To: Design
Subject: Kick-off, micro digital hobby servo for steering

We need a micro digital servo of the 9 g class to steer a 1/24 scale model car. The customer supplies a large model maker, faces yearly price talks and passes them on to us. This is a cheap product, and cost comes second only to fit. Plan for 200,000 a year.

**What it fits**
- Chassis opening 23.3 x 12.4 mm. Two 2 mm screws 28.5 mm apart on the long centre line; the output axis is 9.05 mm from the nearer screw.
- The car maker's own arm, which we don't supply: 25-tooth spline, 4.3 mm across and 3.2 mm long, held by a 2 mm tapping screw. The arm works at 10 mm radius.
- Receiver header within 50 mm: three 0.64 mm pins at 2.54 mm, supply in the middle.

**Room and mass**
- At most 15 mm below the mounting face, 14 mm above it, and 36 mm long overall.
- At most 10 g with lead and plug.

**Performance at 6 V**
- 0.15 N m at stall, 0.05 N m in steady work.
- 60° in 0.10 s, unloaded.
- 80° each way from centre on pulses of 1 to 2 ms. A wrong signal must not wreck it.
- Free play at the arm under 3° when new.
- It must also run on 4.8 V, and draw less than 1 A.

**Use**
- Indoors and on dry ground, with dust but no immersion.
- Wheels jam against obstacles, so short stalls are routine, with up to 15 N sideways on the spline.
- Leave flat areas on one side and on top for the customer's own marking.

We have a tool room, presses, moulding, turning and an assembly hall. Regular suppliers cover stampings, die castings, sintered parts, springs, cut gears, small motors, circuit boards, cable sets, plating, printing and packaging.

---

**What the opening leaves me**

The chassis sets the width. With 12.4 mm of opening and about 0.9 mm of wall each side, at most 10.6 mm is left inside. A round 12 mm motor is out. I take a brushed motor with a flatted can, 10 mm across the round sides, 8 mm across the flats and 10 mm long. It gives 1.2 mN m at stall and 22,500 rpm free on 6 V.

Standing upright, it fixes the depth: 0.8 floor, 0.5 of ribs and air, 0.8 board, 10.0 motor and 0.9 deck make 13.0 mm below the mounting face. The output stands at the other end, with its position sensor beneath it.

60° in 0.10 s is 100 rpm. At 200:1 the motor turns at 20,000 rpm, a little under its free speed. After the drive circuit's drop I count on 1.13 mN m, and on 91% a mesh with greased bearings: 1.13 x 200 x 0.91⁴ = 155 mN m. That just makes the 0.15 N m, so the grease is part of the rating.

**Folding 200:1 into 23 mm**

Wheels side by side don't fit: three of 8.6, 10.7 and 10.7 mm already come to 30 mm. I fold the train back and forth between the output axis and one fixed pin, 6.5 mm apart, with the motor 5.1 mm beyond the pin. The meshes are 9:42, 13:52, 7:25 and 7:21, which multiply to 200.

Three meshes would save a gear, but each needs about 5.85:1. A 7:41 pair on 6.5 mm centres has a module of 0.27 and a wheel about 11.6 mm across, which leaves no wall in a 12 mm body.

The last mesh decides the centres. At stall its tooth force is 0.15 N m / 4.88 mm = 31 N. On a 3.5 mm face at module 0.45 that is 31 / (3.5 x 0.45) = 20 MPa, or about 49 MPa at the root with a form factor of 0.4. Acetal yields at 65. On 5.5 mm centres with the same teeth and face, stress grows by (6.5/5.5)² to 68 MPa, and the teeth yield in the first jam.

So the wheels must nearly fill the case. They are up to 10.7 mm across in a 12 mm body, and I scallop the walls round them, down to just under 0.5 mm. The second gear's wheel runs in a well sunk into the deck, under the first gear. Above the deck, it would lift the whole train by about 1 mm.

**Plastic or metal teeth**

Metal last gears would shrug off crashes. But the output gear weighs about 0.4 g in acetal and would weigh some 2.4 g in brass. That alone takes a 9 g servo to 11 g, over the limit, and adds cutting cost. I mould all four gears: the fast first one in nylon, between the brass motor pinion and an acetal wheel, and the other three in acetal. The last two meshes are acetal on acetal, which I accept because they are slow and greased. Three pin gates per gear feed the web or rim evenly. Their scars lie in dimples or a cored ring wherever a neighbour runs close.

**What carries the shafts**

The first and third gears turn on a bought steel pin, 1.2 x 12 mm, pressed into the deck and supported again in the top cover. The last mesh pushes it with about 35 N, 5.65 mm above the deck's seat and 2.0 mm below the cover's boss. That bends it with 35 x 5.65 x 2.0 / 7.65 = 52 N mm, or about 300 MPa, so it is hardened. If the cover took all 35 N on 1.1 mm of length, the pressure would be 35 / (1.2 x 1.1) = 27 MPa.

For position I compared a magnet with a sensing chip against a carbon potentiometer. The potentiometer wins on price, and its 1.4 mm steel shaft does two more jobs: the second gear idles on it, and the output gear is pressed onto its flatted end. The output's 4.4 mm journal runs in the top cover. The arm's 15 N acts above that bearing and becomes 19 N there. With all 35 N of tooth load added, 54 / (4.4 x 0.9) is 14 MPa.

A wrong pulse must meet something solid. A lug on the output wheel strikes blocks under the roof at 90° each way, 10° beyond the commanded travel. At stall that is 38 N on 0.75 x 2.5 mm, or 20 MPa.

**Three mouldings and four screws**

The case splits into a top cover with tabs and output bearing, a middle case with the deck, and a bottom cover. One deep tub would save a seam, but motor and potentiometer go in from below and the gears from above, so the deck has to be open on both sides. All three are PA6, which fills the thin walls and stands the gear grease. They have 0.5° of draft (1° outside the bottom cover) and are cored along one direction, so no slides are needed.

Crush ribs in the middle case grip the motor and keep the potentiometer from turning, which frees both pockets from close sizes. The bores for pin, shafts and motor bush do need precision cores. Four 1.0 x 15 mm screws run up the corners from the base into the top cover.

**Board and lead**

The board lies flat under the motor. A small controller times the pulse, reads the potentiometer and drives the motor through a transistor bridge. Motor tags and potentiometer legs are soldered straight into it, so there are no internal wires except the lead. A pip on the motor's end cap must enter a hole in the board, or the board won't seat; that prevents a reversed motor. The three-wire lead rises in a slack bow and leaves through a notch at the lower seam, where a rib bites into its insulation. Nothing flexes inside.

**Putting it together**

Potentiometer and motor go up into the middle case, then the pin is pressed in and gears two, one and three follow with grease. The output gear is pressed on with the potentiometer shaft standing on an anvil, so the board must come later. Then come the top cover, the board and its soldering, a trial under power, the bottom cover, screws and labels. The side label crosses both seams and is peeled off to open the case. I don't expect anyone to repair the train.

**Check against the memo**

- Opening: met at nominal size by the body, which is 22.96 x 12.28 mm over its foot and side label. Only 0.12 mm is spare across the width, so the width needs gauging. The lead stands out of the end wall, so the servo must be tilted in, lead first; to be tested.
- Screws, output position and spline: met, at 28.5 mm, 14.25 - 5.2 = 9.05 mm, and 25 teeth on 4.3 x 3.2 mm.
- Room: met, with 13.0 of 15 mm below, 12.2 of 14 mm above and 32.3 of 36 mm overall.
- Mass: about 9 g by estimate; to be weighed.
- Stall torque and speed: to be tested; the sums reach both with little to spare, and leave out the rotor's run-up from rest, which can take 60° past 0.10 s. That is to be worked out; a miss needs a stronger motor. On 4.8 V I expect 0.12 N m and 0.12 s.
- Steady 0.05 N m: the last mesh's roots see a third of their stall stress, about 16 MPa. Motor heating is to be tested.
- Side load of 15 N: to be tested. Pressure in the cover's bearing is low, but in a stall the potentiometer's shaft can see 16 N at the deck. Under the output gear that bends it to about 16 x 4.8 / 0.27 = 280 MPa, so I order it in cold-drawn steel that yields at 400 MPa or more.
- Travel: to be tested. The stops allow 90° each way, but 80° on pulses of 1 to 2 ms depends on firmware that isn't written yet.
- Wrong signal: to be tested. The stops bear a stall, but running into them at full speed adds the rotor's momentum, which loads lug and teeth harder. That load must be worked out, and the firmware must ignore pulses outside 1 to 2 ms.
- Free play: about 0.7° from the teeth and an estimated 2.5° with all bearing play at nominal sizes; to be tested. At worst the bands let the journal's play grow from 0.09 to 0.17 mm, which passes 3°, so they must be narrowed.
- Current: within the limit by the sums, to be tested once the firmware is written. A stall draws 0.55 A. Reversing at full speed would add the motor's own voltage, and (6 + 5.3) / 11 is 1.03 A for an instant, just over the limit. So before each reversal the firmware is to leave the motor undriven until the potentiometer shows the output at 75 rpm or less. The motor then turns at 15,000 rpm and makes 4.0 V, and (6 + 4.0) / 11 is 0.91 A. The pause costs some response; how much is to be tested.
- Lead: met, about 58 mm from the end wall to the plug, for 50 mm.
- Routine stalls: to be tested. The same firmware must cut the drive after 2 s. Tooth fatigue, at up to 50 MPa a stall, is still to be worked out.
- Dust: to be tested. The seams overlap in places but nothing is sealed.
- Marking areas: met, with blank labels on side (16.6 x 11.4 mm) and top (5.8 x 10.4 mm).
- Price: not costed. Tools, parts and assembly must be priced for 200,000 a year before release.

The weak spots are the small plastic teeth, and they stay open. A hard blow on the arm can strip them, so I must ask the customer whether the steering has a spring to take it. The nylon pinion of the first gear sees about 50 MPa in a stall, and damp nylon yields at about 45: it needs a wider face or a stronger plastic. And when moulding errors add up, I estimate that a few servos in a hundred will run rough until the tools are centred, which must come before the first delivery.

design.py (build123d, millimetres) builds the pieces and their assembly, and ends with product, the parts list, where each made piece names the folder of its shop programs. Its other words: bodies: what moves as one, the first standing still; joins: how the copies of a body hold; joints: a tree, each at 0 in the pose drawn; stops: copies that meet at the end of a range; couples: gears, screws, belts and cables; cables: drawn only; order: each copy with the way it comes from, and how far; show: about six seconds of the product at work; yearly: how many are made in a year; spec: the ratings, loads, sizes and flows of such a product; drives: what moves each axis; tools: tool points with their payload; tolerances: datums, sizes and fits that matter, by piece.

FILE: design.py
"""Micro digital servo, 9 g class: a three-part moulded case, four spur meshes, a brushed motor, a potentiometer and a control board."""

import math
from collections import namedtuple

from build123d import *


# Axes, on the centre plane
output_x = 5.2
gear_centres = 6.5
motor_centres = 5.1
pin_x = output_x - gear_centres
motor_x = pin_x - motor_centres
stop_angle, commanded_angle = 90, 80  # each way from centre

# Case. The sizes of nylon pieces hold after conditioning in room air, which comes before gauging and assembly.
body_l, body_w, corner_r = 22.8, 12.0, 0.5  # at the upper seam
bottom_h, middle_h, cover_h, tower_h = 3.6, 9.4, 5.5, 3.0
lower_seam = bottom_h
upper_seam = lower_seam + middle_h
deck_top = upper_seam + cover_h
tower_top = deck_top + tower_h
case_draft, bottom_draft = 0.5, 1.0
slope = math.tan(math.radians(case_draft))
flare = middle_h * slope  # of the middle case, down to its foot
edge_r, seam_break = 0.15, 0.1
inside_r = 0.3
wall, deck_t, floor_t, roof_t = 1.0, 0.9, 0.8, 0.8
room_l, room_w, room_r = 21.0, 10.2, 0.4  # at the lower seam
gear_room_l, gear_room_w = body_l - 2 * wall, body_w - 2 * wall
play = 0.15  # room round what must not rub or bottom
lead_in, bore_lead_in = 0.2, 0.1

# Fits, on the diameter. Bores are precision cored, to the bands that the fine teeth need
fit = 0.05  # the lips, and other pieces that are only placed
running_fit, journal_fit = 0.04, 0.09  # a moulded bore on ground steel; on the moulded journal of the output
grip = 0.02  # the gear pin and the motor's bush, pressed into the deck
crush = 0.04  # of each rib, and of the output gear on the potentiometer's shaft
bore_band, journal_band, press_band = [-0.03, 0.035], [-0.04, 0.04], [-0.06, 0.01]  # under and over the size
axis_zone, thrust_place = 0.1, 0.05  # the place of an axis, across its zone; of a thrust face, each way

# Top cover
tab_l, tab_w, tab_t, tab_r = 32.3, 10.0, 2.0, 0.6
tab_root_r, tab_blend_r = 0.45, 0.3
tab_hole_d, tab_hole_pitch = 2.1, 28.5  # for 2 mm mounting screws
tower_r, lobe_r, waist_r, tower_blend_r = 5.9, 3.1, 1.2, 0.25
collar_d, disc_d, collar_h = 6.2, 2.3, 0.25
dimple_x, dimple_d, dimple_depth, pip_d, pip_h, pip_dent_d = 0.6, 1.9, 0.25, 1.0, 0.2, 0.5
tower_roof_z = tower_top - roof_t
pin_boss_d, pin_boss_root_d = 2.2, 3.4
stop_r, stop_sweep = (2.7, 5.5), 35

# Middle case and bottom cover
deck_z = upper_seam - deck_t  # underside of the gear deck, over the motor
lip_t, lip_h, lip_lead_in = 0.8, 0.7, 0.15
end_lip_l, side_lip_x, side_lip_l, corner_lip_x, corner_lip_y = 5.0, -6.3, 4.0, 8.4, 2.9
lap_t, lap_h, lap_l, lap_w, lap_play = 0.4, 0.6, 16.0, 5.6, 0.1
cross_wall_h, socket_boss_d, pin_seat_d, shaft_boss_d, pot_seat_d = 7.0, 2.8, 2.0, 3.8, 4.2
motor_play = 0.1  # round the can, between the ribs
motor_rib_y, motor_rib_r, motor_rib_l = 2.0, 0.35, 6.0
pot_rib_x, pot_rib_r, pot_rib_l, rib_lead_l = 2.2, 0.6, 3.8, 0.8
relief_r, relief_h, relief_root_r, base_r = 1.75, 1.0, 0.55, 0.4
relief_pad_r = 2.45
board_ribs, board_rib_w = ((-9.2, 3.6), (-3.0, 7.0), (8.9, 3.6)), 0.7  # x and length

# Case screws: 1.0 x 15 thread-forming, with a low pan head
screw_x, screw_y = 10.25, 4.85
screw_d, screw_l, screw_pitch, screw_thread_l = 1.0, 15.0, 0.35, 4.0
screw_head_d, screw_head_h, screw_head_r, recess_l, recess_w, recess_depth = 1.8, 0.5, 0.3, 1.1, 0.25, 0.4
screw_hole_d, pilot_d, screw_boss_r = 1.2, 0.8, 1.05

# Gear pin: hardened and ground, pressed into the deck and snug in the cover
pin_d, pin_l, pin_z = 1.2, 12.0, 9.2

# Gear train: involute teeth with fully rounded roots, which begin at the form diameter
# The tips are long: with all play taken up and the centres 0.03 too wide, the contact ratios are still 1.06, 1.15, 1.04 and 1.04.
# In a stall the roots of the last three meshes bear at most 50, 44 and 49 MPa, against the 65 at which acetal yields.
Teeth = namedtuple("Teeth", "count module pressure_angle shift tip_d form_d")
backlash = 0.04  # of each mesh, taken off its wheel
motor_pinion, wheel_1 = Teeth(9, 0.2, 20, 0.35, 2.34, 1.6), Teeth(42, 0.2, 20, -0.35, 8.62, 7.98)
pinion_1, wheel_2 = Teeth(13, 0.2, 20, 0.3, 3.16, 2.38), Teeth(52, 0.2, 20, -0.3, 10.68, 9.92)
pinion_2, wheel_3 = Teeth(7, 0.4, 22.5, 0.4, 3.84, 2.52), Teeth(25, 0.4, 22.5, -0.14, 10.7, 9.34)
pinion_3, output_wheel = Teeth(7, 0.45, 25, 0.4, 4.3, 2.72), Teeth(21, 0.45, 25, 0.07, 10.48, 8.86)
face_1, face_2, face_3, output_face = 0.6, 0.9, 1.7, 3.5
hub_d, pinion_hub_d, hub_h = 2.4, 2.1, 0.1  # moulded thrust hubs; the gates lie behind them, in the webs
gate_count, web_gate_r, rim_gate_r, gate_dimple_d, gate_dimple_depth = 3, 2.8, 3.65, 0.8, 0.3
third_core_r, third_core_depth = (1.4, 3.4), 0.4  # room for the gate scars of the first and third gears
wheel_gap, end_float = 0.25, 0.15  # between wheels that overlap; under the roof, on each axis, and over the second gear

# Levels of the train. The second wheel runs in a well of the deck, under the first, which leaves the height to the last two meshes
wheel_2_z = deck_z + play
wheel_1_z = wheel_2_z + face_2 + wheel_gap
wheel_3_z = wheel_1_z + face_1 + 2 * hub_h
output_z = wheel_3_z + face_3 + wheel_gap
pinion_3_top = output_z + output_face + hub_h
well_z = wheel_2_z - wheel_gap
well_under_z = well_z - deck_t
motor_pinion_z, motor_pinion_h, motor_pinion_grip = 13.0, 1.0, 0.015

# Output gear
overall_h = 25.2
spline_d, spline_root_d, spline_l, spline_lead_in, spline_teeth = 4.3, 3.9, 3.2, 0.3, 25
journal_d = 4.4
arm_screw_hole_d, arm_screw_depth = 1.6, 4.5  # pilot for a 2 mm tapping screw
thrust_d = 5.2
lug_r, lug_sweep = 5.2, 34
output_core_r, output_core_depth = (1.8, 3.1), 1.6

# Motor: flatted can, 8 x 10 x 10
motor_d, motor_flats, motor_l, motor_shaft_d = 10.0, 8.0, 10.0, 1.0
motor_z = deck_z - motor_l
cross_wall_x = motor_x + motor_flats / 2 + fit
can_t, can_r, end_cap_h = 0.35, 0.4, 1.5
motor_boss_d, motor_boss_h, rear_boss_h, bush_play = 3.0, 0.8, 0.8, 0.02
magnet_bore, magnet_sweep, magnet_z, magnet_h = 7.0, 100, 3.2, 5.6
armature_d, armature_z, armature_h, winding_d, winding_h, commutator_d = 6.6, 4.0, 4.0, 5.4, 0.9, 1.8
poles, pole_sweep, end_play = 3, 100, 0.05
tag_y, tag_w, tag_t, tag_l, tag_hole_d = 3.3, 0.7, 0.2, 1.1, 0.9
polarity_x, polarity_y, polarity_d, polarity_h, polarity_hole_d = 2.0, 1.9, 0.7, 0.6, 1.0  # a pip beside the plus tag

# Potentiometer, 5 kilohms
pot_w, pot_h, pot_chamfer, pot_room_d, pot_room_h = 9.0, 3.5, 1.5, 5.6, 1.6
pot_z = well_under_z - deck_t - pot_h
pot_boss_d, pot_boss_h = 2.6, 0.5
pot_shaft_d, pot_shaft_flat, pot_flat_z, pot_shaft_top = 1.4, 1.1, 17.5, 19.8
hook_y, hook_t, hook_w, hook_barb, hook_head, hook_gap = 4.2, 0.5, 1.5, 0.35, 0.8, 0.5
ledge_z = well_under_z - fit
leg_y, leg_pitch, leg_w, leg_t, leg_hole_d = 2.6, 2.0, 0.6, 0.25, 0.8

# Control board
board_l, board_w, board_t, board_notch_r, board_corner_r = 20.2, 9.7, 0.8, 2.65, 0.5
board_z = motor_z - board_t
board_boss_hole_d = 3.2
lead_pad_x, lead_pad_pitch, lead_hole_d = 3.4, 1.2, 0.5

# Lead and its JR servo plug: three sockets at 2.54 pitch for 0.64 square pins
wire_d = 0.9
notch_w, notch_r = 3 * wire_d + play, 0.2
grip_rib_d, grip_rib_h = 0.6, 0.2
slack_r = 2.8  # of the bow in which the wires rise from the board
lead_z, lead_sag, lead_sag_x = lower_seam - wire_d / 2, 0.9, 19.5
lead_run_x, lead_bend_r, lead_loop_y = 32.0, 6.0, 10.0
plug_l, plug_w, plug_t, plug_key, plug_pitch, plug_y = 14.0, 7.9, 2.6, 0.6, 2.54, 5.0
plug_x = lead_run_x + 3 * lead_bend_r
contact_w, contact_l, contact_t, contact_start, plug_pin = 1.6, 10.5, 0.2, 2.5, 0.64
latch_window_x, latch_window_l = 9.0, 2.5

# Labels, unprinted
label_t, label_r = 0.1, 0.6
side_label_l, side_label_h, side_label_z = 16.6, 11.4, 7.7
top_label_l, top_label_w, top_label_x, top_label_gap = 5.8, 10.4, -7.9, 0.1

screw_places = [(sx * screw_x, sy * screw_y) for sx in (-1, 1) for sy in (-1, 1)]
on_base, hanging = (Align.CENTER, Align.CENTER, Align.MIN), (Align.CENTER, Align.CENTER, Align.MAX)


def polar(r, angle):
    return r * math.cos(math.radians(angle)), r * math.sin(math.radians(angle))


def tip_r(teeth):
    return teeth.tip_d / 2


def gear_outline(teeth, toward, z=0):
    """Involute teeth with fully rounded roots. A wheel has a tooth toward its mate, a pinion a gap."""
    count, module, pressure_angle, shift, _, form_d = teeth
    is_pinion = teeth in (motor_pinion, pinion_1, pinion_2, pinion_3)
    pressure, step = math.radians(pressure_angle), 360 / count
    base, foot, tip = module * count / 2 * math.cos(pressure), form_d / 2, tip_r(teeth)
    start = max(base, foot)
    thickness = module * (math.pi / 2 + 2 * shift * math.tan(pressure)) - (0 if is_pinion else backlash)

    def roll(r):
        return math.acos(min(base / r, 1))

    def half(r):
        return math.degrees(thickness / (module * count) + math.tan(pressure) - pressure - math.tan(roll(r)) + roll(r))

    gap = math.radians(step / 2 - half(foot))
    root = foot * (math.cos(gap) - math.sin(gap) * math.tan(math.pi / 4 - (gap + roll(foot)) / 2))
    radii = [start + (tip - start) * k for k in (0, 0.15, 0.4, 0.7, 1)]
    with BuildSketch(Plane.XY.offset(z)) as outline:
        with BuildLine():
            for n in range(count):
                a = toward + step * (n + 0.5 * is_pinion)
                for side in (-1, 1):
                    Spline(*[polar(r, a + side * half(r)) for r in radii])
                    if start > foot:
                        Line(polar(foot, a + side * half(start)), polar(start, a + side * half(start)))
                ThreePointArc(polar(tip, a - half(tip)), polar(tip, a), polar(tip, a + half(tip)))
                ThreePointArc(polar(foot, a + half(start)), polar(root, a + step / 2), polar(foot, a + step - half(start)))
        make_face()
    return outline.sketch


def sector(radii, middle, sweep, z=0, x=0):
    """A part of a ring about (x, 0)."""
    angles = (middle - sweep / 2, middle, middle + sweep / 2)
    with BuildSketch(Plane((x, 0, z))) as outline:
        with BuildLine():
            for r in radii:
                ThreePointArc(*[polar(r, a) for a in angles])
            for a in angles[::2]:
                Line(*[polar(r, a) for r in radii])
        make_face()
    return outline.sketch


def keyhole(big_r, small_r, z):
    """The tower's plan: a lobe round the output and one round the gear pin."""
    with BuildSketch(Plane.XY.offset(z)) as outline:
        with Locations((output_x, 0)):
            Circle(big_r)
        with Locations((output_x - gear_centres / 2, 0)):
            SlotCenterToCenter(gear_centres, 2 * small_r)
        fillet(outline.vertices().filter_by_position(Axis.X, pin_x + fit, output_x - fit), waist_r)
    return outline.sketch


def room_outline(z, length=room_l, width=room_w, scallops=(), inset=0.0):
    """The inside of the case, with a screw column in each corner, and scalloped round the wheels given as (x, teeth)."""
    with BuildSketch(Plane.XY.offset(z)) as outline:
        Rectangle(length - 2 * inset, width - 2 * inset)
        with Locations(*screw_places):
            Circle(screw_boss_r + inset, mode=Mode.SUBTRACT)
        for x, teeth in scallops:
            with Locations((x, 0)):
                Circle(tip_r(teeth) + play + cover_h * slope / 2)
        fillet(outline.vertices(), room_r)
    return outline.sketch


def drafted(outline, height, top_r):
    """An upward extrusion whose sides lean in by the case's draft, rounded at its top."""
    with BuildPart() as prism:
        extrude(outline, height)
        draft(prism.faces().filter_by(Axis.Z, reverse=True), Plane.XY.offset(outline.center().Z), case_draft)
        fillet(prism.faces().sort_by(Axis.Z)[-1].edges(), top_r)
    return prism.part


def tower_with_blend():
    """The tower on its blend, which the cover's flanks cut short."""
    with BuildPart() as tower:
        with Locations((0, 0, cover_h)):
            Box(2 * body_l, 2 * body_w, edge_r, align=hanging)
        add(drafted(keyhole(tower_r, lobe_r, cover_h), tower_h, edge_r))
        deck = tower.faces().filter_by(Axis.Z).sort_by(Axis.Z)[1]
        fillet(deck.inner_wires()[0].edges(), tower_blend_r)
        extrude(keyhole(tower_r + tower_blend_r + fit, lobe_r + tower_blend_r + fit, 0), 2 * cover_h, mode=Mode.INTERSECT)
        with BuildSketch():
            RectangleRounded(body_l, body_w, corner_r)
        extrude(amount=2 * cover_h, taper=case_draft, mode=Mode.INTERSECT)
    return tower.part


def make_top_cover():
    """Origin in the middle of the upper seam."""
    top, roof, tower_foot = cover_h + tower_h, tower_roof_z - upper_seam, cover_h - wall - inside_r
    with BuildPart() as cover:
        # Mounting tabs, blended into the end walls
        with BuildSketch() as plan:
            Rectangle(body_l, body_w)
            Rectangle(tab_l, tab_w)
            for x, y, radius in ((body_l, body_w, corner_r), (body_l, tab_w, tab_root_r), (tab_l, tab_w, tab_r)):
                fillet([v for v in plan.vertices() if math.dist((abs(v.X), abs(v.Y)), (x / 2, y / 2)) < fit], radius)
        extrude(amount=tab_t, taper=case_draft)
        fillet(cover.faces().sort_by(Axis.Z)[-1].edges(), edge_r)
        with BuildSketch():
            RectangleRounded(body_l, body_w, corner_r)
        extrude(amount=cover_h, taper=case_draft)
        fillet(cover.faces().sort_by(Axis.Z)[-1].edges(), edge_r)
        with BuildSketch(Plane.XZ):
            root_x = body_l / 2 - tab_t * slope
            on_wall, on_tab = (root_x - tab_blend_r * slope, tab_t + tab_blend_r), (root_x + tab_blend_r, tab_t)
            with BuildLine():
                Polyline(on_wall, (root_x - tab_blend_r, tab_t - tab_blend_r), on_tab)
                RadiusArc(on_tab, on_wall, tab_blend_r)
            make_face()
            mirror(about=Plane.YZ)
        extrude(amount=tab_w / 2 - edge_r, both=True)
        with GridLocations(tab_hole_pitch, 0, 2, 1):
            Cylinder(tab_hole_d / 2, tab_t, align=on_base, mode=Mode.SUBTRACT)
        # Tower, with the collar, the disc over the gear pin and the ringed dimple
        add(tower_with_blend())
        with BuildSketch(Plane.XY.offset(top)):
            with Locations((output_x, 0)):
                Circle(collar_d / 2)
            with Locations((pin_x, 0)):
                Circle(disc_d / 2)
        extrude(amount=collar_h)
        fillet(cover.edges().group_by(Axis.Z)[-1], edge_r / 2)
        with BuildSketch(Plane.XY.offset(top - dimple_depth)):
            with Locations((dimple_x, 0)):
                Circle(dimple_d / 2)
            with Locations((pin_x, 0)):
                Circle(disc_d / 2, mode=Mode.SUBTRACT)
        extrude(amount=dimple_depth, mode=Mode.SUBTRACT)
        with Locations((dimple_x, 0, top - dimple_depth)):
            Cone(pip_d / 2, (pip_d - pip_h) / 2, pip_h, align=on_base)
            with Locations((0, 0, pip_h)):
                Cone(pip_dent_d / 4, pip_dent_d / 2, pip_h / 2, align=hanging, mode=Mode.SUBTRACT)
        # Recess for the top label
        with BuildSketch(Plane.XY.offset(cover_h)):
            with Locations((top_label_x, 0)):
                RectangleRounded(top_label_l + 2 * top_label_gap, top_label_w + 2 * top_label_gap, label_r + top_label_gap)
        extrude(amount=-label_t, mode=Mode.SUBTRACT)
        # Gear room
        add(drafted(room_outline(0, gear_room_l, gear_room_w, ((pin_x, wheel_3), (output_x, wheel_2))), cover_h - wall, inside_r), mode=Mode.SUBTRACT)
        add(drafted(keyhole(tip_r(output_wheel) + play + cover_h * slope, tip_r(pinion_3) + 2 * play, tower_foot), roof - tower_foot, inside_r), mode=Mode.SUBTRACT)
        # Stops for the output's lug
        stop_z = output_z + output_face + play - upper_seam
        for side in (-1, 1):
            extrude(sector(stop_r, side * (stop_angle + lug_sweep / 2 + stop_sweep / 2), stop_sweep, stop_z, output_x), roof - stop_z)
        # Output bearing
        with Locations((output_x, 0, roof)):
            Cylinder((journal_d + journal_fit) / 2, roof_t + collar_h, align=on_base, mode=Mode.SUBTRACT)
            Cone((journal_d + journal_fit) / 2 + lip_lead_in, (journal_d + journal_fit) / 2, lip_lead_in, align=on_base, mode=Mode.SUBTRACT)
        # Boss and socket for the gear pin
        mouth = pinion_3_top + end_float
        with Locations((pin_x, 0, mouth - upper_seam)):
            Cone(pin_boss_d / 2, pin_boss_root_d / 2, tower_roof_z - mouth, align=on_base)
            Cylinder(pin_d / 2, pin_z + pin_l + end_float - mouth, align=on_base, mode=Mode.SUBTRACT)
            Cone(pin_d / 2 + bore_lead_in, pin_d / 2, bore_lead_in, align=on_base, mode=Mode.SUBTRACT)
        # Pilot holes for the case screws
        with Locations(*screw_places):
            Cylinder(pilot_d / 2, cover_h - wall, align=on_base, mode=Mode.SUBTRACT)
            Cone(screw_hole_d / 2, pilot_d / 2, lead_in, align=on_base, mode=Mode.SUBTRACT)
    return cover.part


def lap_outline(z, room=0.0):
    """The four lips by which the bottom cover laps into the middle case, between the screw columns."""
    with BuildSketch(Plane.XY.offset(z)) as outline:
        Rectangle(lap_l + 2 * room, room_w + 2 * (lap_t + room))
        Rectangle(room_l + 2 * (lap_t + room), lap_w + 2 * room)
    return outline.sketch


def crush_rib(r, length):
    """A round rib that hangs from z = 0: straight where it grips, and pointed at its lower end."""
    with BuildPart() as rib:
        Cylinder(r, length, align=hanging)
        with Locations((0, 0, -length)):
            Cone(r / 3, r, rib_lead_l, align=hanging)
    return rib.part


def make_middle_case():
    """Origin in the middle of the lower seam."""
    under, well, well_under = deck_z - lower_seam, well_z - lower_seam, well_under_z - lower_seam
    pot_top = pot_z + pot_h - lower_seam
    with BuildPart() as case:
        with BuildSketch():
            RectangleRounded(body_l + 2 * flare, body_w + 2 * flare, corner_r + flare)
        extrude(amount=middle_h, taper=case_draft)
        chamfer(case.faces().filter_by(Axis.Z).edges(), seam_break)
        # Room for motor and potentiometer, with the rebate for the bottom cover
        add(drafted(room_outline(0), well_under, inside_r), mode=Mode.SUBTRACT)
        with BuildSketch(mode=Mode.PRIVATE) as pocket:
            add(Pos(motor_x, 0) * motor_section(0, -motor_play - flare))
            fillet(pocket.vertices(), room_r)
        add(drafted(pocket.sketch, under, inside_r), mode=Mode.SUBTRACT)
        extrude(lap_outline(0, lap_play), lap_h + play, mode=Mode.SUBTRACT)
        # Jaw that closes the lead's notch
        with Locations((room_l / 2, 0)):
            Box(lap_t + lap_play, notch_w - 2 * lap_play, lap_h + play, align=(Align.MIN, Align.CENTER, Align.MIN))
        # Cross wall beside the motor's flat, and the boss of the gear pin
        with BuildSketch(Plane.XY.offset(well).reverse()):
            with Locations((cross_wall_x + wall / 2, 0)):
                Rectangle(wall, room_w + wall)
        extrude(amount=cross_wall_h, taper=case_draft)
        with BuildSketch(Plane.XY.offset(well).reverse()):
            with Locations((pin_x, 0)):
                Circle(socket_boss_d / 2)
            split(bisect_by=Plane.YZ.offset(cross_wall_x + wall / 2))
        extrude(amount=well_z - pin_z + floor_t)
        # Six crush ribs that grip the motor's can, two on each flat and one on each round side
        with Locations((motor_x, 0, under)):
            with GridLocations(motor_flats + 2 * (motor_rib_r - crush), 2 * motor_rib_y, 2, 2):
                add(crush_rib(motor_rib_r, motor_rib_l))
            with GridLocations(0, motor_d + 2 * (motor_rib_r - crush), 1, 2):
                add(crush_rib(motor_rib_r, motor_rib_l))
        # Seat of the potentiometer, and four crush ribs that keep its body from turning
        with Locations((output_x, 0, well_under)):
            Cylinder(pot_seat_d / 2, deck_t, align=hanging)
            Box(hook_w + 2 * wall, room_w + wall, deck_t, align=hanging)
            with GridLocations(2 * pot_rib_x, pot_w + 2 * (pot_rib_r - crush), 2, 2):
                add(crush_rib(pot_rib_r, pot_rib_l))
        # Lips that locate the top cover
        with BuildSketch(Plane.XY.offset(middle_h)):
            with Locations((corner_lip_x + body_l / 2, 0)), GridLocations(0, 2 * corner_lip_y + body_w, 1, 2):
                Rectangle(body_l, body_w)
            add(room_outline(0, gear_room_l, gear_room_w, inset=fit / 2), mode=Mode.INTERSECT)
            with Locations(((fit + lip_t - gear_room_l) / 2, 0)):
                Rectangle(lip_t, end_lip_l)
            with Locations((side_lip_x, 0)), GridLocations(0, gear_room_w - lip_t - fit, 1, 2):
                Rectangle(side_lip_l, lip_t)
        extrude(amount=lip_h)
        chamfer(case.edges().group_by(Axis.Z)[-1], lip_lead_in)
        # Well for the second wheel and the first gear's pinion, which overhangs the motor's can through a window
        pinion_room_r = tip_r(pinion_1) + wheel_gap
        extrude(keyhole(tip_r(wheel_2) + play, pinion_room_r, well), middle_h, mode=Mode.SUBTRACT)
        with BuildSketch(Plane.XY.offset(well).reverse()):
            with Locations((pin_x, 0)):
                Circle(pinion_room_r)
            split(bisect_by=Plane.YZ.offset(cross_wall_x), keep=Keep.BOTTOM)
        extrude(amount=inside_r, mode=Mode.SUBTRACT)
        # Thrust seat and socket of the gear pin
        with Locations((pin_x, 0, wheel_2_z - lower_seam)):
            Cylinder(pin_seat_d / 2, wheel_gap, align=hanging)
            Cylinder((pin_d - grip) / 2, wheel_2_z - pin_z, align=hanging, mode=Mode.SUBTRACT)
            Cone((pin_d - grip) / 2, pin_d / 2 + bore_lead_in, lead_in, align=hanging, mode=Mode.SUBTRACT)
        # Boss that bears the potentiometer's shaft and the second gear
        with Locations((output_x, 0, wheel_2_z - hub_h - lower_seam)):
            Cylinder(shaft_boss_d / 2, wheel_gap - hub_h, align=hanging)
            Cylinder((pot_shaft_d + running_fit) / 2, middle_h, align=hanging, mode=Mode.SUBTRACT)
        # Pilot bores of motor and potentiometer
        for x, z, d, depth in ((motor_x, under, motor_boss_d - grip, deck_t), (output_x, pot_top, pot_boss_d + running_fit, pot_boss_h + play)):
            with Locations((x, 0, z)):
                Cylinder(d / 2, depth, align=on_base, mode=Mode.SUBTRACT)
                Cone(d / 2 + lip_lead_in, d / 2, lip_lead_in, align=on_base, mode=Mode.SUBTRACT)
        # Slots for the potentiometer's hooks, whose barbs lie on ledges under the well's floor
        slot_y = hook_y - hook_t - hook_gap - fit
        for z, reach in ((pot_top, hook_y + fit), (ledge_z - lower_seam, hook_y + hook_barb + play)):
            with Locations((output_x, 0, z)), GridLocations(0, slot_y + reach, 1, 2):
                Box(hook_w + play, reach - slot_y, middle_h, align=on_base, mode=Mode.SUBTRACT)
        # Screw holes, drafted from both ends
        with Locations(*screw_places), Locations((0, 0, middle_h / 2)):
            Cone((screw_hole_d + flare) / 2, screw_hole_d / 2, middle_h / 2, align=hanging, mode=Mode.SUBTRACT)
            Cone(screw_hole_d / 2, (screw_hole_d + flare) / 2, middle_h / 2, align=on_base, mode=Mode.SUBTRACT)
    return case.part


def make_bottom_cover():
    """Origin in the middle of the base."""
    with BuildPart() as cover:
        with BuildSketch(Plane.XY.offset(bottom_h).reverse()):
            RectangleRounded(body_l, body_w + 2 * flare, corner_r)
        extrude(amount=bottom_h, taper=bottom_draft)
        # Corner reliefs for the screw heads
        with BuildPart(mode=Mode.SUBTRACT) as reliefs:
            with BuildSketch():
                for x, y in screw_places:
                    with Locations((x + math.copysign(relief_r, x), y + math.copysign(relief_r, y))):
                        RectangleRounded(4 * relief_r, 4 * relief_r, relief_r)
            extrude(amount=relief_h)
            fillet(reliefs.edges().group_by(Axis.Z)[-1], relief_root_r)
        fillet(cover.faces().sort_by(Axis.Z)[0].edges(), base_r)
        # Lips and room
        extrude(lap_outline(bottom_h), lap_h)
        chamfer(cover.faces().sort_by(Axis.Z)[-1].edges(), lead_in / 2)
        extrude(room_outline(bottom_h), lap_h, mode=Mode.SUBTRACT)
        add(Plane.XY.offset(bottom_h).reverse() * drafted(room_outline(0), bottom_h - floor_t, inside_r), mode=Mode.SUBTRACT)
        # Pads over the reliefs, and ribs that clamp the board and the motor against the deck
        with BuildSketch(Plane.XY.offset(floor_t)):
            with Locations(*screw_places):
                Circle(relief_pad_r)
            Rectangle(room_l + wall / 2, room_w + wall / 2, mode=Mode.INTERSECT)
        extrude(amount=relief_h)
        add(reliefs.part, mode=Mode.SUBTRACT)  # each screw head seats on one flat
        with BuildSketch(Plane.XY.offset(floor_t)):
            for x, length in board_ribs:
                with Locations((x, 0)):
                    SlotOverall(length, board_rib_w, rotation=90)
        extrude(amount=board_z + crush - floor_t, taper=bottom_draft)
        # Screw holes
        with Locations(*screw_places):
            Cylinder(screw_hole_d / 2, bottom_h, align=on_base, mode=Mode.SUBTRACT)
        # Notch for the lead, with a rib that bites into its insulation
        with BuildSketch(Plane.YZ.offset(room_l / 2 - wall)):
            with Locations((0, bottom_h + wire_d)):
                RectangleRounded(notch_w, 4 * wire_d, notch_r)
        extrude(amount=3 * wall, mode=Mode.SUBTRACT)
        with Locations(((room_l + wall) / 2, 0, bottom_h - wire_d + grip_rib_h - grip_rib_d / 2)):
            Cylinder(grip_rib_d / 2, notch_w + wall, rotation=(90, 0, 0))
    return cover.part


def bore(d, bottom, top):
    """A gear's bore, with its lead-in at the bottom."""
    with BuildPart() as hole:
        with Locations((0, 0, bottom)):
            Cylinder(d / 2, top - bottom, align=on_base)
            Cone(d / 2 + bore_lead_in, d / 2, bore_lead_in, align=on_base)
    return hole.part


def coring(radii, depth):
    """The ring that is cored from under a thick wheel, between hub and rim."""
    with BuildPart() as ring:
        with BuildSketch():
            Circle(radii[1])
            Circle(radii[0], mode=Mode.SUBTRACT)
        extrude(amount=depth)
        fillet(ring.edges().group_by(Axis.Z)[-1], inside_r)
    return ring.part


def gate_dimples(r):
    """A ring of dimples under a wheel, which take the scars of its gates."""
    with BuildPart() as dimples:
        with PolarLocations(r, gate_count):
            Cylinder(gate_dimple_d / 2, gate_dimple_depth, align=on_base)
    return dimples.part


def make_motor_pinion():
    with BuildPart() as pinion:
        extrude(gear_outline(motor_pinion, 0), motor_pinion_h)
        add(bore(motor_shaft_d - motor_pinion_grip, 0, motor_pinion_h), mode=Mode.SUBTRACT)
    return pinion.part


def make_first_gear():
    """Origin under the wheel. Its pinion points down, into the well."""
    bottom = wheel_2_z - wheel_1_z
    with BuildPart() as gear:
        extrude(gear_outline(wheel_1, 180), face_1)
        extrude(gear_outline(pinion_1, 0, bottom), -bottom)
        Cylinder(hub_d / 2, face_1 + hub_h, align=on_base)
        add(bore(pin_d + running_fit, bottom, face_1 + hub_h), mode=Mode.SUBTRACT)
    return gear.part


def make_second_gear():
    """Origin under the wheel. It idles on the potentiometer's shaft, with end float under the hub of the output gear."""
    top = output_z - wheel_2_z
    with BuildPart() as gear:
        extrude(gear_outline(wheel_2, 180), face_2)
        extrude(gear_outline(pinion_2, 180, face_2), top - hub_h - face_2)
        Cylinder(tip_r(pinion_2) + fit, wheel_3_z - wheel_gap - wheel_2_z, align=on_base)  # a collar that ties the feet of the teeth
        Cylinder(hub_d / 2, hub_h, align=hanging)
        Cylinder(pinion_hub_d / 2, top, align=on_base)
        add(bore(pot_shaft_d + running_fit, -hub_h, top), mode=Mode.SUBTRACT)
        add(gate_dimples(web_gate_r), mode=Mode.SUBTRACT)
    return gear.part


def make_third_gear():
    """Origin under the wheel. Its hub rests on that of the first gear."""
    top = pinion_3_top - wheel_3_z
    with BuildPart() as gear:
        extrude(gear_outline(wheel_3, 0), face_3)
        extrude(gear_outline(pinion_3, 0, face_3), top - hub_h - face_3)
        Cylinder(tip_r(pinion_3) + fit, face_3 + hub_h, align=on_base)  # a collar that ties the feet of the teeth
        Cylinder(hub_d / 2, hub_h, align=hanging)
        Cylinder(pinion_hub_d / 2, top, align=on_base)
        add(bore(pin_d + running_fit, -hub_h, top), mode=Mode.SUBTRACT)
        add(coring(third_core_r, third_core_depth), mode=Mode.SUBTRACT)
    return gear.part


def flatted_shaft(d, across_flat, z):
    """The section of the potentiometer's shaft, or of its socket in the output gear."""
    with BuildSketch(Plane.XY.offset(z)) as outline:
        Circle(d / 2)
        split(bisect_by=Plane.YZ.offset(across_flat - d / 2), keep=Keep.BOTTOM)
    return outline.sketch


def make_output_gear():
    """Origin under the wheel."""
    height, shoulder, step = overall_h - output_z, tower_roof_z - end_float - output_z, 360 / spline_teeth
    with BuildPart() as gear:
        # The maker's own spline, for the arm that comes with the model, with a lead-in at its end
        with BuildSketch(Plane.XY.offset(height - spline_l)):
            middle = (spline_d + spline_root_d) / 4
            with BuildLine():
                for n in range(2 * spline_teeth):
                    crest, a = (spline_d, spline_root_d)[n % 2] / 2, n * step / 2
                    ThreePointArc(polar(middle, a - step / 4), polar(crest, a), polar(middle, a + step / 4))
            make_face()
        extrude(amount=spline_l)
        with BuildSketch(Plane.XZ):
            Polygon((spline_root_d / 2 - fit, height), (journal_d / 2, height - spline_lead_in), (journal_d / 2, height), align=None)
        revolve(axis=Axis.Z, mode=Mode.SUBTRACT)
        Cylinder(journal_d / 2, height - spline_l, align=on_base)
        # Wheel, thrust shoulder and stop lug
        extrude(gear_outline(output_wheel, 180), output_face)
        Cylinder(thrust_d / 2, shoulder, align=on_base)
        extrude(sector((journal_d / 2, lug_r), 0, lug_sweep, output_face), shoulder - output_face)
        # Coring and gate dimples
        add(coring(output_core_r, output_core_depth), mode=Mode.SUBTRACT)
        add(gate_dimples(rim_gate_r), mode=Mode.SUBTRACT)
        # The hub stands back from the second gear, which must turn freely under it
        Cylinder(output_core_r[0], end_float, align=on_base, mode=Mode.SUBTRACT)
        # Socket for the potentiometer's shaft: tight all round, keyed by its flat, and seated on its end
        socket_d, key_z = pot_shaft_d - crush, pot_flat_z + 2 * play - output_z
        add(bore(socket_d, end_float, key_z), mode=Mode.SUBTRACT)
        with Locations((0, 0, key_z)):
            Cone(socket_d / 2, socket_d / 2 - 2 * lead_in, 2 * lead_in, align=on_base, mode=Mode.SUBTRACT)
        extrude(flatted_shaft(socket_d, pot_shaft_flat - crush, 0), pot_shaft_top - output_z, mode=Mode.SUBTRACT)
        # Pilot hole for the arm's screw
        with Locations((0, 0, height)):
            CounterSinkHole(arm_screw_hole_d / 2, arm_screw_hole_d / 2 + bore_lead_in, arm_screw_depth, 90)
    return gear.part


def make_side_label():
    with BuildPart() as label:
        with BuildSketch():
            RectangleRounded(side_label_l, side_label_h, label_r)
        extrude(amount=label_t)
    return label.part


def make_top_label():
    with BuildPart() as label:
        with BuildSketch():
            RectangleRounded(top_label_l, top_label_w, label_r)
        extrude(amount=label_t)
    return label.part


def board_outline():
    with BuildSketch() as outline:
        Rectangle(board_l, board_w)
        with Locations(*screw_places):
            Circle(board_notch_r, mode=Mode.SUBTRACT)
        fillet(outline.vertices(), board_corner_r)
        with Locations((motor_x, 0)):
            Circle(board_boss_hole_d / 2, mode=Mode.SUBTRACT)
        with Locations((motor_x + polarity_x, polarity_y)):
            Circle(polarity_hole_d / 2, mode=Mode.SUBTRACT)
    return outline.sketch


def make_control_board():
    with BuildPart() as board:
        extrude(board_outline(), board_t)
        with Locations((motor_x, 0)), GridLocations(0, 2 * tag_y, 1, 2):
            Cylinder(tag_hole_d / 2, board_t, align=on_base, mode=Mode.SUBTRACT)
        with Locations((output_x, leg_y)), GridLocations(leg_pitch, 0, 3, 1):
            Cylinder(leg_hole_d / 2, board_t, align=on_base, mode=Mode.SUBTRACT)
        with Locations((lead_pad_x, 0)), GridLocations(0, lead_pad_pitch, 1, 3):
            Cylinder(lead_hole_d / 2, board_t, align=on_base, mode=Mode.SUBTRACT)
    return board.part


def motor_section(z, inset=0.0):
    with BuildSketch(Plane.XY.offset(z)) as outline:
        Circle(motor_d / 2 - inset)
        Rectangle(motor_flats - 2 * inset, 2 * motor_d, mode=Mode.INTERSECT)
    return outline.sketch


def make_motor_can():
    """The parts of the motor have their origin under its end cap."""
    with BuildPart() as can:
        extrude(motor_section(end_cap_h), motor_l - end_cap_h)
        fillet(can.faces().sort_by(Axis.Z)[-1].edges(), can_r)
        extrude(motor_section(end_cap_h, can_t), motor_l - end_cap_h - can_t, mode=Mode.SUBTRACT)
        Cylinder(motor_boss_d / 2, motor_l, align=on_base, mode=Mode.SUBTRACT)
    return can.part


def make_motor_bush():
    with BuildPart() as bush:
        with Locations((0, 0, motor_l - 2 * can_t)):
            Cylinder(motor_boss_d / 2, 2 * can_t + motor_boss_h, align=on_base)
        chamfer(bush.edges().sort_by(Axis.Z)[-1], lead_in / 2)
        Cylinder((motor_shaft_d + bush_play) / 2, motor_l + motor_boss_h, align=on_base, mode=Mode.SUBTRACT)
    return bush.part


def make_motor_magnet():
    with BuildPart() as magnet:
        extrude(sector((magnet_bore / 2, motor_d / 2 - can_t), 90, magnet_sweep, magnet_z), magnet_h)
    return magnet.part


def make_motor_end_cap():
    with BuildPart() as cap:
        extrude(motor_section(0), end_cap_h)
        with Locations((0, 0, -rear_boss_h)):
            Cylinder(motor_boss_d / 2, rear_boss_h, align=on_base)
        chamfer(cap.edges().sort_by(Axis.Z)[0], lead_in)
        # The board seats only with this pip in its hole, so the motor can't be soldered in reversed.
        with Locations((polarity_x, polarity_y)):
            Cone(polarity_d / 2 - bore_lead_in, polarity_d / 2, polarity_h, align=hanging)
        Cylinder((motor_shaft_d + bush_play) / 2, end_cap_h, align=on_base, mode=Mode.SUBTRACT)
        with GridLocations(0, 2 * tag_y, 1, 2):
            Box(tag_w, tag_t, end_cap_h, align=on_base, mode=Mode.SUBTRACT)
    return cap.part


def make_motor_tag():
    """A solder tag, which carries on inside as a brush against the commutator."""
    with BuildPart() as tag:
        with Locations((0, tag_y, -tag_l)):
            Box(tag_w, tag_t, tag_l + end_cap_h + tag_w, align=on_base)
        with Locations((0, commutator_d / 2, end_cap_h + tag_w - tag_t)):
            Box(tag_w, tag_y - commutator_d / 2, tag_t, align=(Align.CENTER, Align.MIN, Align.MIN))
    return tag.part


def make_motor_rotor():
    """Shaft, three-pole armature, winding and commutator."""
    with BuildPart() as rotor:
        for pole in range(poles):
            extrude(sector((winding_d / 2 - fit, armature_d / 2), 360 * pole / poles, pole_sweep, armature_z), armature_h)
        with Locations((0, 0, armature_z - winding_h)):
            Cylinder(winding_d / 2, armature_h + 2 * winding_h, align=on_base)
        with Locations((0, 0, end_cap_h + end_play)):
            Cylinder(commutator_d / 2, motor_l - 2 * can_t - end_cap_h - 2 * end_play, align=on_base)
        with Locations((0, 0, end_play)):
            Cylinder(motor_shaft_d / 2, motor_pinion_z + motor_pinion_h - motor_z - end_play, align=on_base)
        chamfer(rotor.edges().sort_by(Axis.Z)[-1], lead_in / 2)
    return rotor.part


def make_potentiometer():
    """The body, with its bush and two hooks. Its parts have their origin under it."""
    catch, floor = pot_h + deck_t, (pot_h - pot_room_h) / 2
    with BuildPart() as pot:
        with BuildSketch() as plan:
            Rectangle(pot_w, pot_w)
            chamfer(plan.vertices(), pot_chamfer)
            with GridLocations(0, 2 * (hook_y - hook_t - hook_gap) + pot_w, 1, 2):
                Rectangle(hook_w + 2 * hook_gap, pot_w, mode=Mode.SUBTRACT)
        extrude(amount=pot_h)
        Cylinder(pot_boss_d / 2, pot_h + pot_boss_h, align=on_base)
        with BuildSketch(Plane.YZ):
            inner = hook_y - hook_t
            Polygon((0, 0), (hook_y, 0), (hook_y, catch), (hook_y + hook_barb, catch), (inner + hook_t / 2, catch + hook_head),
                    (inner, catch + hook_head), (inner, hook_t), (0, hook_t), align=None)
            mirror(about=Plane.YZ)
        extrude(amount=hook_w / 2, both=True)
        with Locations((0, 0, floor)):
            Cylinder(pot_room_d / 2, pot_room_h, align=on_base, mode=Mode.SUBTRACT)
        Hole((pot_shaft_d + fit) / 2)
        with Locations((0, leg_y)), GridLocations(leg_pitch, 0, 3, 1):
            Box(leg_w, leg_t, floor, align=on_base, mode=Mode.SUBTRACT)
    return pot.part


def make_potentiometer_shaft():
    """The shaft with its wiper disc."""
    with BuildPart() as shaft:
        extrude(flatted_shaft(pot_shaft_d, pot_shaft_flat, pot_flat_z - pot_z), pot_shaft_top - pot_flat_z)
        chamfer(shaft.faces().sort_by(Axis.Z)[-1].edges(), lead_in / 2)
        Cylinder(pot_shaft_d / 2, pot_flat_z - pot_z, align=on_base)
        with Locations((0, 0, pot_h / 2)):
            Cylinder(pot_room_d / 2 - lead_in, pot_room_h - 2 * end_play)
    return shaft.part


def make_potentiometer_leg():
    bottom = motor_z - tag_l - pot_z
    with BuildPart() as leg:
        with Locations((0, 0, bottom)):
            Box(leg_w, leg_t, (pot_h - pot_room_h) / 2 - bottom, align=on_base)
        chamfer(leg.edges().filter_by(Axis.Y).group_by(Axis.Z)[0], lead_in)
    return leg.part


def make_gear_pin():
    with BuildPart() as pin:
        Cylinder(pin_d / 2, pin_l, align=on_base)
        chamfer(pin.edges().filter_by(GeomType.CIRCLE), bore_lead_in)
    return pin.part


def make_case_screw():
    with BuildPart() as screw:
        Cylinder(screw_head_d / 2, screw_head_h, align=on_base)
        fillet(screw.edges().sort_by(Axis.Z)[-1], screw_head_r)
        with Locations((0, 0, -screw_l)):
            Cylinder(screw_d / 2, screw_l, align=on_base)
        chamfer(screw.edges().sort_by(Axis.Z)[0], screw_d / 5)
        with BuildSketch(Plane.XY.offset(screw_head_h)):
            Rectangle(recess_l, recess_w)
            Rectangle(recess_w, recess_l)
        extrude(amount=-recess_depth, mode=Mode.SUBTRACT)
    return screw.part


def make_plug_housing():
    """Along x from the end where the wires enter; two bevelled edges key it in the receiver."""
    with BuildPart() as plug:
        Box(plug_l, plug_w, plug_t, align=(Align.MIN, Align.CENTER, Align.MIN))
        chamfer(plug.edges().filter_by(Axis.X).group_by(Axis.Z)[0], plug_key)
        with GridLocations(0, plug_pitch, 1, 3):
            with Locations((0, 0, plug_t / 2)):
                Box(contact_start + contact_l, contact_w, contact_w, align=(Align.MIN, Align.CENTER, Align.CENTER), mode=Mode.SUBTRACT)
                Box(plug_l, plug_pin + 2 * contact_t, plug_pin + 2 * contact_t, align=(Align.MIN, Align.CENTER, Align.CENTER), mode=Mode.SUBTRACT)
            with Locations((latch_window_x, 0, plug_t / 2)):
                Box(latch_window_l, contact_w, plug_t, align=on_base, mode=Mode.SUBTRACT)
    return plug.part


def make_plug_contact():
    with BuildPart() as contact:
        with BuildSketch(Plane.YZ.offset(contact_start)):
            Rectangle(contact_w, contact_w)
            Circle(wire_d / 2, mode=Mode.SUBTRACT)
        extrude(amount=contact_l)
    return contact.part


def round_fit(d, z, band):
    """The band of a gear's bore or journal, for its drawing."""
    return {"at": [-d / 2, 0, z], "size": band}


def axis_seat(x, d, z, band):
    """The band and the place of a bore of the case that carries an axis of the train."""
    return {"at": [x + d / 2, 0, z], "size": band, "position": axis_zone}


def thrust_faces(*places):
    """The faces, each given by a point (x, z), that set the end float."""
    return [{"at": [x, 0, z], "place": thrust_place} for x, z in places]


def wire_way(lane):
    """One wire of the lead: out of its hole in a slack bow, and through the notch to its contact; lane -1 lies in front."""
    y, pad_y, low, r = lane * wire_d, lane * lead_pad_pitch, lead_z - lead_sag, lead_bend_r
    run, rise = polar(slack_r, 45)
    crown_x, crown_z = lead_pad_x + slack_r, motor_z + slack_r
    fall = 2 * math.degrees(math.atan2(crown_z - lead_z, room_l / 2 - crown_x))
    ahead, drop = polar(1, fall)
    return [
        ["case", [lead_pad_x, pad_y, motor_z], [0, 0, 1]],
        ["case", [crown_x - run, pad_y, motor_z + rise], [1, 0, 1]],
        ["case", [crown_x, (pad_y + y) / 2, crown_z], [1, 0, 0]],
        ["case", [(crown_x + room_l / 2) / 2, y, (crown_z + lead_z) / 2], [ahead, 0, -drop]],
        ["case", [room_l / 2, y, lead_z], [1, 0, 0]],
        ["case", [body_l / 2, y, lead_z], [1, 0, 0]],
        ["case", [lead_sag_x, y, low], [1, 0, 0]],
        ["case", [lead_run_x, y, low], [1, 0, 0]],
        ["case", [lead_run_x + r - y, r, plug_t / 2], [0, 1, 0]],
        ["case", [lead_run_x + r - y, lead_loop_y, plug_t / 2], [0, 1, 0]],
        ["case", [lead_run_x + 2 * r, lead_loop_y + r + y, plug_t / 2], [1, 0, 0]],
        ["case", [plug_x + y, lead_loop_y, plug_t / 2], [0, -1, 0]],
        ["case", [plug_x + lane * plug_pitch, plug_y, plug_t / 2], [0, -1, 0]],
        ["case", [plug_x + lane * plug_pitch, plug_y - contact_start - 1, plug_t / 2], [0, -1, 0]],
    ]

if __name__ == "__main__":
    motor, pot = Location((motor_x, 0, motor_z)), Location((output_x, 0, pot_z))
    plug = Location((plug_x, plug_y, 0), (0, 0, -90))
    flank = Location((0, -body_w / 2 - (upper_seam - side_label_z) * slope, side_label_z), (90 - case_draft, 0, 0))
    magnet, tag, leg, screw, contact = make_motor_magnet(), make_motor_tag(), make_potentiometer_leg(), make_case_screw(), make_plug_contact()
    assembly = Compound(children=[
        Location((0, 0, lower_seam)) * make_middle_case(),  # Middle case-1
        Location((0, 0, upper_seam)) * make_top_cover(),  # Top cover-1
        Location((0, 0, 0)) * make_bottom_cover(),  # Bottom cover-1
        *[Location((x, y, relief_h), (180, 0, 0)) * screw for x, y in screw_places],  # Case screw
        motor * make_motor_can(),  # Motor can-1
        motor * make_motor_bush(),  # Motor bush-1
        *[motor * Rot(0, 0, a) * magnet for a in (0, 180)],  # Motor magnet
        motor * make_motor_end_cap(),  # Motor end cap-1
        *[motor * Rot(0, 0, a) * tag for a in (0, 180)],  # Motor tag
        motor * make_motor_rotor(),  # Motor rotor-1
        Location((motor_x, 0, motor_pinion_z)) * make_motor_pinion(),  # Motor pinion-1
        Location((pin_x, 0, pin_z)) * make_gear_pin(),  # Gear pin-1
        Location((pin_x, 0, wheel_1_z)) * make_first_gear(),  # First gear-1
        Location((output_x, 0, wheel_2_z)) * make_second_gear(),  # Second gear-1
        Location((pin_x, 0, wheel_3_z)) * make_third_gear(),  # Third gear-1
        Location((output_x, 0, output_z)) * make_output_gear(),  # Output gear-1
        pot * make_potentiometer(),  # Potentiometer-1
        pot * make_potentiometer_shaft(),  # Potentiometer shaft-1
        *[Location((output_x + n * leg_pitch, leg_y, pot_z)) * leg for n in (-1, 0, 1)],  # Potentiometer leg
        Location((0, 0, board_z)) * make_control_board(),  # Control board-1
        flank * make_side_label(),  # Side label-1
        Location((top_label_x, 0, deck_top - label_t)) * make_top_label(),  # Top label-1
        plug * make_plug_housing(),  # Plug housing-1
        *[plug * Pos(0, n * plug_pitch, plug_t / 2) * contact for n in (-1, 0, 1)],  # Plug contact
    ])

motor_unit = "brushed DC motor 8 x 10 x 10, 6 V, 11 ohm, 22500 rpm free, 0.55 A and 1.2 mN m at stall, with a polarity pip"
pot_unit = "rotary carbon-track potentiometer 5 kohm, 9 mm, 1.4 mm flatted cold-drawn steel shaft with a yield of 400 MPa or more, its height within 0.05"
lead_unit = "three-wire servo lead with JR plug, 2.54 mm pitch, 3 A"
grease = "synthetic PTFE grease for plastic gears, friction 0.12 or less"
black, white = "#24282a plastic", "#e6e6e2 plastic"
motor_parts = ["Motor can-1", "Motor bush-1", "Motor magnet-1", "Motor magnet-2", "Motor end cap-1", "Motor tag-1", "Motor tag-2", "Motor rotor-1"]
pot_legs = [f"Potentiometer leg-{n}" for n in (1, 2, 3)]
up, down = [0, 0, 1], [0, 0, -1]
land_r = pin_seat_d / 2 - bore_lead_in  # lies on every thrust hub

product = {
    "name": "Micro digital servo",
    "yearly": 200000,
    "pieces": {
        # The case is nylon, which fills the thin walls beside the wheels and bears the gear grease.
        "Top cover": {"folder": "top_cover", "material": "PA6", "finish": black},
        "Middle case": {"folder": "middle_case", "material": "PA6", "finish": black},
        "Bottom cover": {"folder": "bottom_cover", "material": "PA6", "finish": black},
        # All gears are unfilled. The fast first gear is nylon, between brass and acetal.
        # The two last meshes need a strength that damp nylon lacks: they are acetal on acetal, slow and greased.
        "First gear": {"folder": "first_gear", "material": "PA6", "finish": white},
        "Second gear": {"folder": "second_gear", "material": "acetal (POM)", "finish": white},
        "Third gear": {"folder": "third_gear", "material": "acetal (POM)", "finish": white},
        "Output gear": {"folder": "output_gear", "material": "acetal (POM)", "finish": white},
        "Control board": {"folder": "control_board", "material": "FR4", "finish": "green plastic"},
        "Side label": {"folder": "side_label", "material": "PET", "finish": "#303233 plastic"},
        "Top label": {"folder": "top_label", "material": "PET", "finish": "#303233 plastic"},
        "Motor pinion": {"bought": "brass motor pinion, module 0.2, 9 teeth, profile shifted, press bore for a 1 mm shaft", "material": "brass", "finish": "brass", "grams": 0.02},
        "Gear pin": {"bought": "hardened and ground steel shaft 1.2 x 12, h6, length within 0.05", "material": "steel", "finish": "steel", "grams": 0.1},
        "Case screw": {"bought": "cross-recess pan-head thread-forming screw 1.0 x 15", "material": "steel", "finish": "nickel", "grams": 0.1,
                       "threads": [{"male": True, "d": screw_d, "pitch": -screw_pitch, "from": [0, 0, screw_thread_l - screw_l], "to": [0, 0, -screw_l]}]},
        "Motor can": {"bought": motor_unit, "material": "steel", "finish": "zinc steel", "grams": 0.9},
        "Motor bush": {"bought": motor_unit, "material": "bronze", "finish": "brass", "grams": 0.06},
        "Motor magnet": {"bought": motor_unit, "material": "ferrite", "finish": "dark grey paint", "grams": 0.25},
        "Motor end cap": {"bought": motor_unit, "material": "PA6", "finish": "black plastic", "grams": 0.2},
        "Motor tag": {"bought": motor_unit, "material": "phosphor bronze", "finish": "brass", "grams": 0.007},
        "Motor rotor": {"bought": motor_unit, "material": "steel", "finish": "copper", "grams": 1.3},
        "Potentiometer": {"bought": pot_unit, "material": "PA6", "finish": "#7fd06a plastic", "grams": 0.35},
        "Potentiometer shaft": {"bought": pot_unit, "material": "steel", "finish": "steel", "grams": 0.22},
        "Potentiometer leg": {"bought": pot_unit, "material": "brass", "finish": "tin", "grams": 0.01},
        "Plug housing": {"bought": lead_unit, "material": "PA6", "finish": "black plastic", "grams": 0.45},
        "Plug contact": {"bought": lead_unit, "material": "phosphor bronze", "finish": "tin", "grams": 0.1},
    },
    "bodies": {
        "case": ["Middle case-1"],
        "output": ["Output gear-1", "Potentiometer shaft-1"],
        "third gear": ["Third gear-1"],
        "second gear": ["Second gear-1"],
        "first gear": ["First gear-1"],
        "rotor": ["Motor rotor-1", "Motor pinion-1"],
    },
    "joins": [
        ["Motor pinion-1", "Motor rotor-1", "press"],
        ["Motor can-1", "Middle case-1", "press"],
        ["Motor bush-1", "Middle case-1", "press"],
        ["Gear pin-1", "Middle case-1", "press"],
        ["Output gear-1", "Potentiometer shaft-1", "press"],
        ["Potentiometer-1", "Middle case-1", "snap"],
        *[[copy, "Control board-1", "solder"] for copy in ("Motor tag-1", "Motor tag-2", *pot_legs)],
        ["Side label-1", "Middle case-1", "glue"],  # it also sticks across both seams, and is peeled off to open the case
        ["Top label-1", "Top cover-1", "glue"],
    ],
    "joints": [
        {"name": "output", "type": "hinge", "on": "case", "moves": "output", "at": [output_x, 0, tower_top], "axis": up, "range": [-stop_angle, stop_angle]},
        {"name": "third gear", "type": "hinge", "on": "case", "moves": "third gear", "at": [pin_x, 0, output_z], "axis": up},
        {"name": "second gear", "type": "hinge", "on": "case", "moves": "second gear", "at": [output_x, 0, wheel_3_z], "axis": up},
        {"name": "first gear", "type": "hinge", "on": "case", "moves": "first gear", "at": [pin_x, 0, wheel_1_z], "axis": up},
        {"name": "rotor", "type": "hinge", "on": "case", "moves": "rotor", "at": [motor_x, 0, deck_z], "axis": up},
    ],
    "stops": [{"joint": "output", "at": side * stop_angle, "between": ["Output gear-1", "Top cover-1"]} for side in (-1, 1)],
    "couples": [
        {"follows": "third gear", "drive": "output", "ratio": -output_wheel.count / pinion_3.count, "between": ["Third gear-1", "Output gear-1"]},
        {"follows": "second gear", "drive": "third gear", "ratio": -wheel_3.count / pinion_2.count, "between": ["Second gear-1", "Third gear-1"]},
        {"follows": "first gear", "drive": "second gear", "ratio": -wheel_2.count / pinion_1.count, "between": ["First gear-1", "Second gear-1"]},
        {"follows": "rotor", "drive": "first gear", "ratio": -wheel_1.count / motor_pinion.count, "between": ["Motor pinion-1", "First gear-1"]},
    ],
    # 200:1, greased, at 91% a mesh with its bearings. On 6 V, less the bridge's drop, the motor gives 1.13 mN m: 0.15 N m at stall, and 60 degrees in 0.1 s when free.
    # On 4.8 V that is 0.12 N m and 0.12 s. A third of stall is for steady work.
    "drives": [{"joint": "output", "by": ["Motor can-1", "Motor rotor-1"], "rated": 0.05, "peak": 0.15, "speed": 600, "brake": False}],
    "tools": [{"on": "Output gear-1", "at": [output_x, 0, overall_h], "payload_kg": 0.5}],  # it acts 10 mm out on the user's arm, which is not supplied
    # Supply rail: 4.8 to 6 V, 0.5 A at stall, from the receiver by the red and brown wires to J1; it feeds the H-bridge Q1 to Q4 (1 A) and the regulator U2.
    # Logic rail: 3.3 V, 5 mA, from U2; it feeds the controller U1 and the potentiometer's track.
    # Motor: driven by the bridge, of which each of U1's two lines switches one diagonal, through Q5 or Q6; its two tags are soldered into the board at M1.
    # Duty is intermittent: U1's firmware, which is not part of this design, must cut the drive after 2 s of stall.
    # Before each reversal it must leave the motor undriven until the output turns at 75 rpm or less, which keeps the current to 0.91 A.
    # Potentiometer: its three legs are soldered into the board at RV1; the wiper goes to an analogue input of U1.
    # Command: pulses of 1 to 2 ms by the orange wire to J1, and through R1 to U1. There is no brake or stop button: cutting the supply stops the motor.
    "cables": [{"d": wire_d, "finish": finish, "through": wire_way(lane)} for lane, finish in ((-1, "#7a453f plastic"), (0, "#d01c44 plastic"), (1, "#d0841c plastic"))],
    "order": [
        {"put": ["Middle case-1"]},
        {"put": ["Potentiometer-1", "Potentiometer shaft-1", *pot_legs], "from": down, "travel": 25},
        {"group": "motor", "steps": [{"put": motor_parts}, {"put": ["Motor pinion-1"], "from": up, "travel": 5}]},
        {"put": ["@motor"], "from": down, "travel": 20},
        {"put": ["Gear pin-1"], "from": up, "travel": 12},
        # Each gear takes 3 mg of grease as it goes in; the rated torque counts on it.
        {"put": ["Second gear-1"], "from": up, "travel": 12, "grease": "bore, hubs, teeth and the shaft's bearing"},
        {"put": ["First gear-1"], "from": up, "travel": 12, "grease": "bore, hub and teeth"},
        {"put": ["Third gear-1"], "from": up, "travel": 12, "grease": "bore, hub and teeth"},
        # The potentiometer's shaft stands on an anvil while the output gear is pressed on, so the board comes later.
        # The gear stops on the shaft's end; a pin of the ram, in the hole for the arm's screw, backs the socket's floor.
        {"put": ["Output gear-1"], "from": up, "travel": 12, "grease": "journal, shoulder and teeth"},
        {"put": ["Top cover-1"], "from": up, "travel": 15},
        {"put": ["Control board-1"], "from": down, "travel": 8},
        # The lead is soldered to the board beforehand, and its plug comes with the board
        # Direction and centre are tried under power before the case is closed.
        {"put": ["Plug housing-1", "Plug contact-1", "Plug contact-2", "Plug contact-3"], "from": up, "travel": 20},
        {"put": ["Bottom cover-1"], "from": down, "travel": 8},
        {"put": [f"Case screw-{n}" for n in (1, 2, 3, 4)], "from": down, "travel": 18},
        {"put": ["Side label-1"], "from": [0, -1, 0], "travel": 8},
        {"put": ["Top label-1"], "from": up, "travel": 10},
    ],
    # The seats and thrust faces of the train are held closer than the rest of the mouldings.
    "tolerances": {
        "Middle case": {"datums": [[0, (body_w - wall) / 2, middle_h], [pin_x, 0, well_under_z - lower_seam]],
                        "features": [axis_seat(pin_x, pin_d - grip, well_under_z - lower_seam, press_band),
                                     axis_seat(output_x, pot_shaft_d + running_fit, well_z - lower_seam, bore_band),
                                     axis_seat(motor_x, motor_boss_d - grip, middle_h - deck_t / 2, press_band),
                                     *thrust_faces((pin_x + land_r, wheel_2_z - lower_seam), (output_x + land_r, wheel_2_z - hub_h - lower_seam),
                                                   (output_x + pot_seat_d / 2 - lead_in, pot_z + pot_h - lower_seam))]},
        "Top cover": {"datums": [[0, (body_w - wall) / 2, 0], [pin_x, 0, tower_roof_z - upper_seam]],
                      "features": [axis_seat(pin_x, pin_d, tower_roof_z - upper_seam, bore_band),
                                   axis_seat(output_x, journal_d + journal_fit, tower_top - upper_seam, journal_band),
                                   *thrust_faces((pin_x + land_r, pinion_3_top + end_float - upper_seam), (output_x + thrust_d / 2, tower_roof_z - upper_seam))]},
        "First gear": {"features": [round_fit(pin_d + running_fit, 0, bore_band), *thrust_faces((land_r, wheel_2_z - wheel_1_z), (land_r, face_1 + hub_h))]},
        "Second gear": {"features": [round_fit(pot_shaft_d + running_fit, face_2, bore_band), *thrust_faces((land_r, -hub_h), (land_r, output_z - wheel_2_z))]},
        "Third gear": {"features": [round_fit(pin_d + running_fit, face_3, bore_band), *thrust_faces((land_r, -hub_h), (land_r, pinion_3_top - wheel_3_z))]},
        "Output gear": {"features": [round_fit(pot_shaft_d - crush, output_core_depth / 2, bore_band), round_fit(journal_d, tower_top - output_z, journal_band),
                                     *thrust_faces((land_r, end_float), (0, pot_shaft_top - output_z), (thrust_d / 2, tower_roof_z - end_float - output_z))]},
    },
    "show": [
        {"move": {"output": commanded_angle}, "seconds": 1.2},
        {"move": {"output": -commanded_angle}, "seconds": 2.0},
        {"move": {"output": commanded_angle / 2}, "seconds": 1.6},
        {"move": {"output": 0}, "seconds": 1.2},
    ],
    "spec": {
        "size": [None, None, overall_h],
        "grams": 9,
        "volts": 6,
        "watts": 3.1,
        "grease": grease,
        # The stall torque, and the side force that it makes on a 10 mm arm
        "loads": [{"joint": "output", "newton_metres": 0.15},
                  {"on": "Output gear-1", "newtons": 15, "way": [0, 1, 0], "at": [output_x, 0, overall_h - spline_l / 2]}],
    },
}
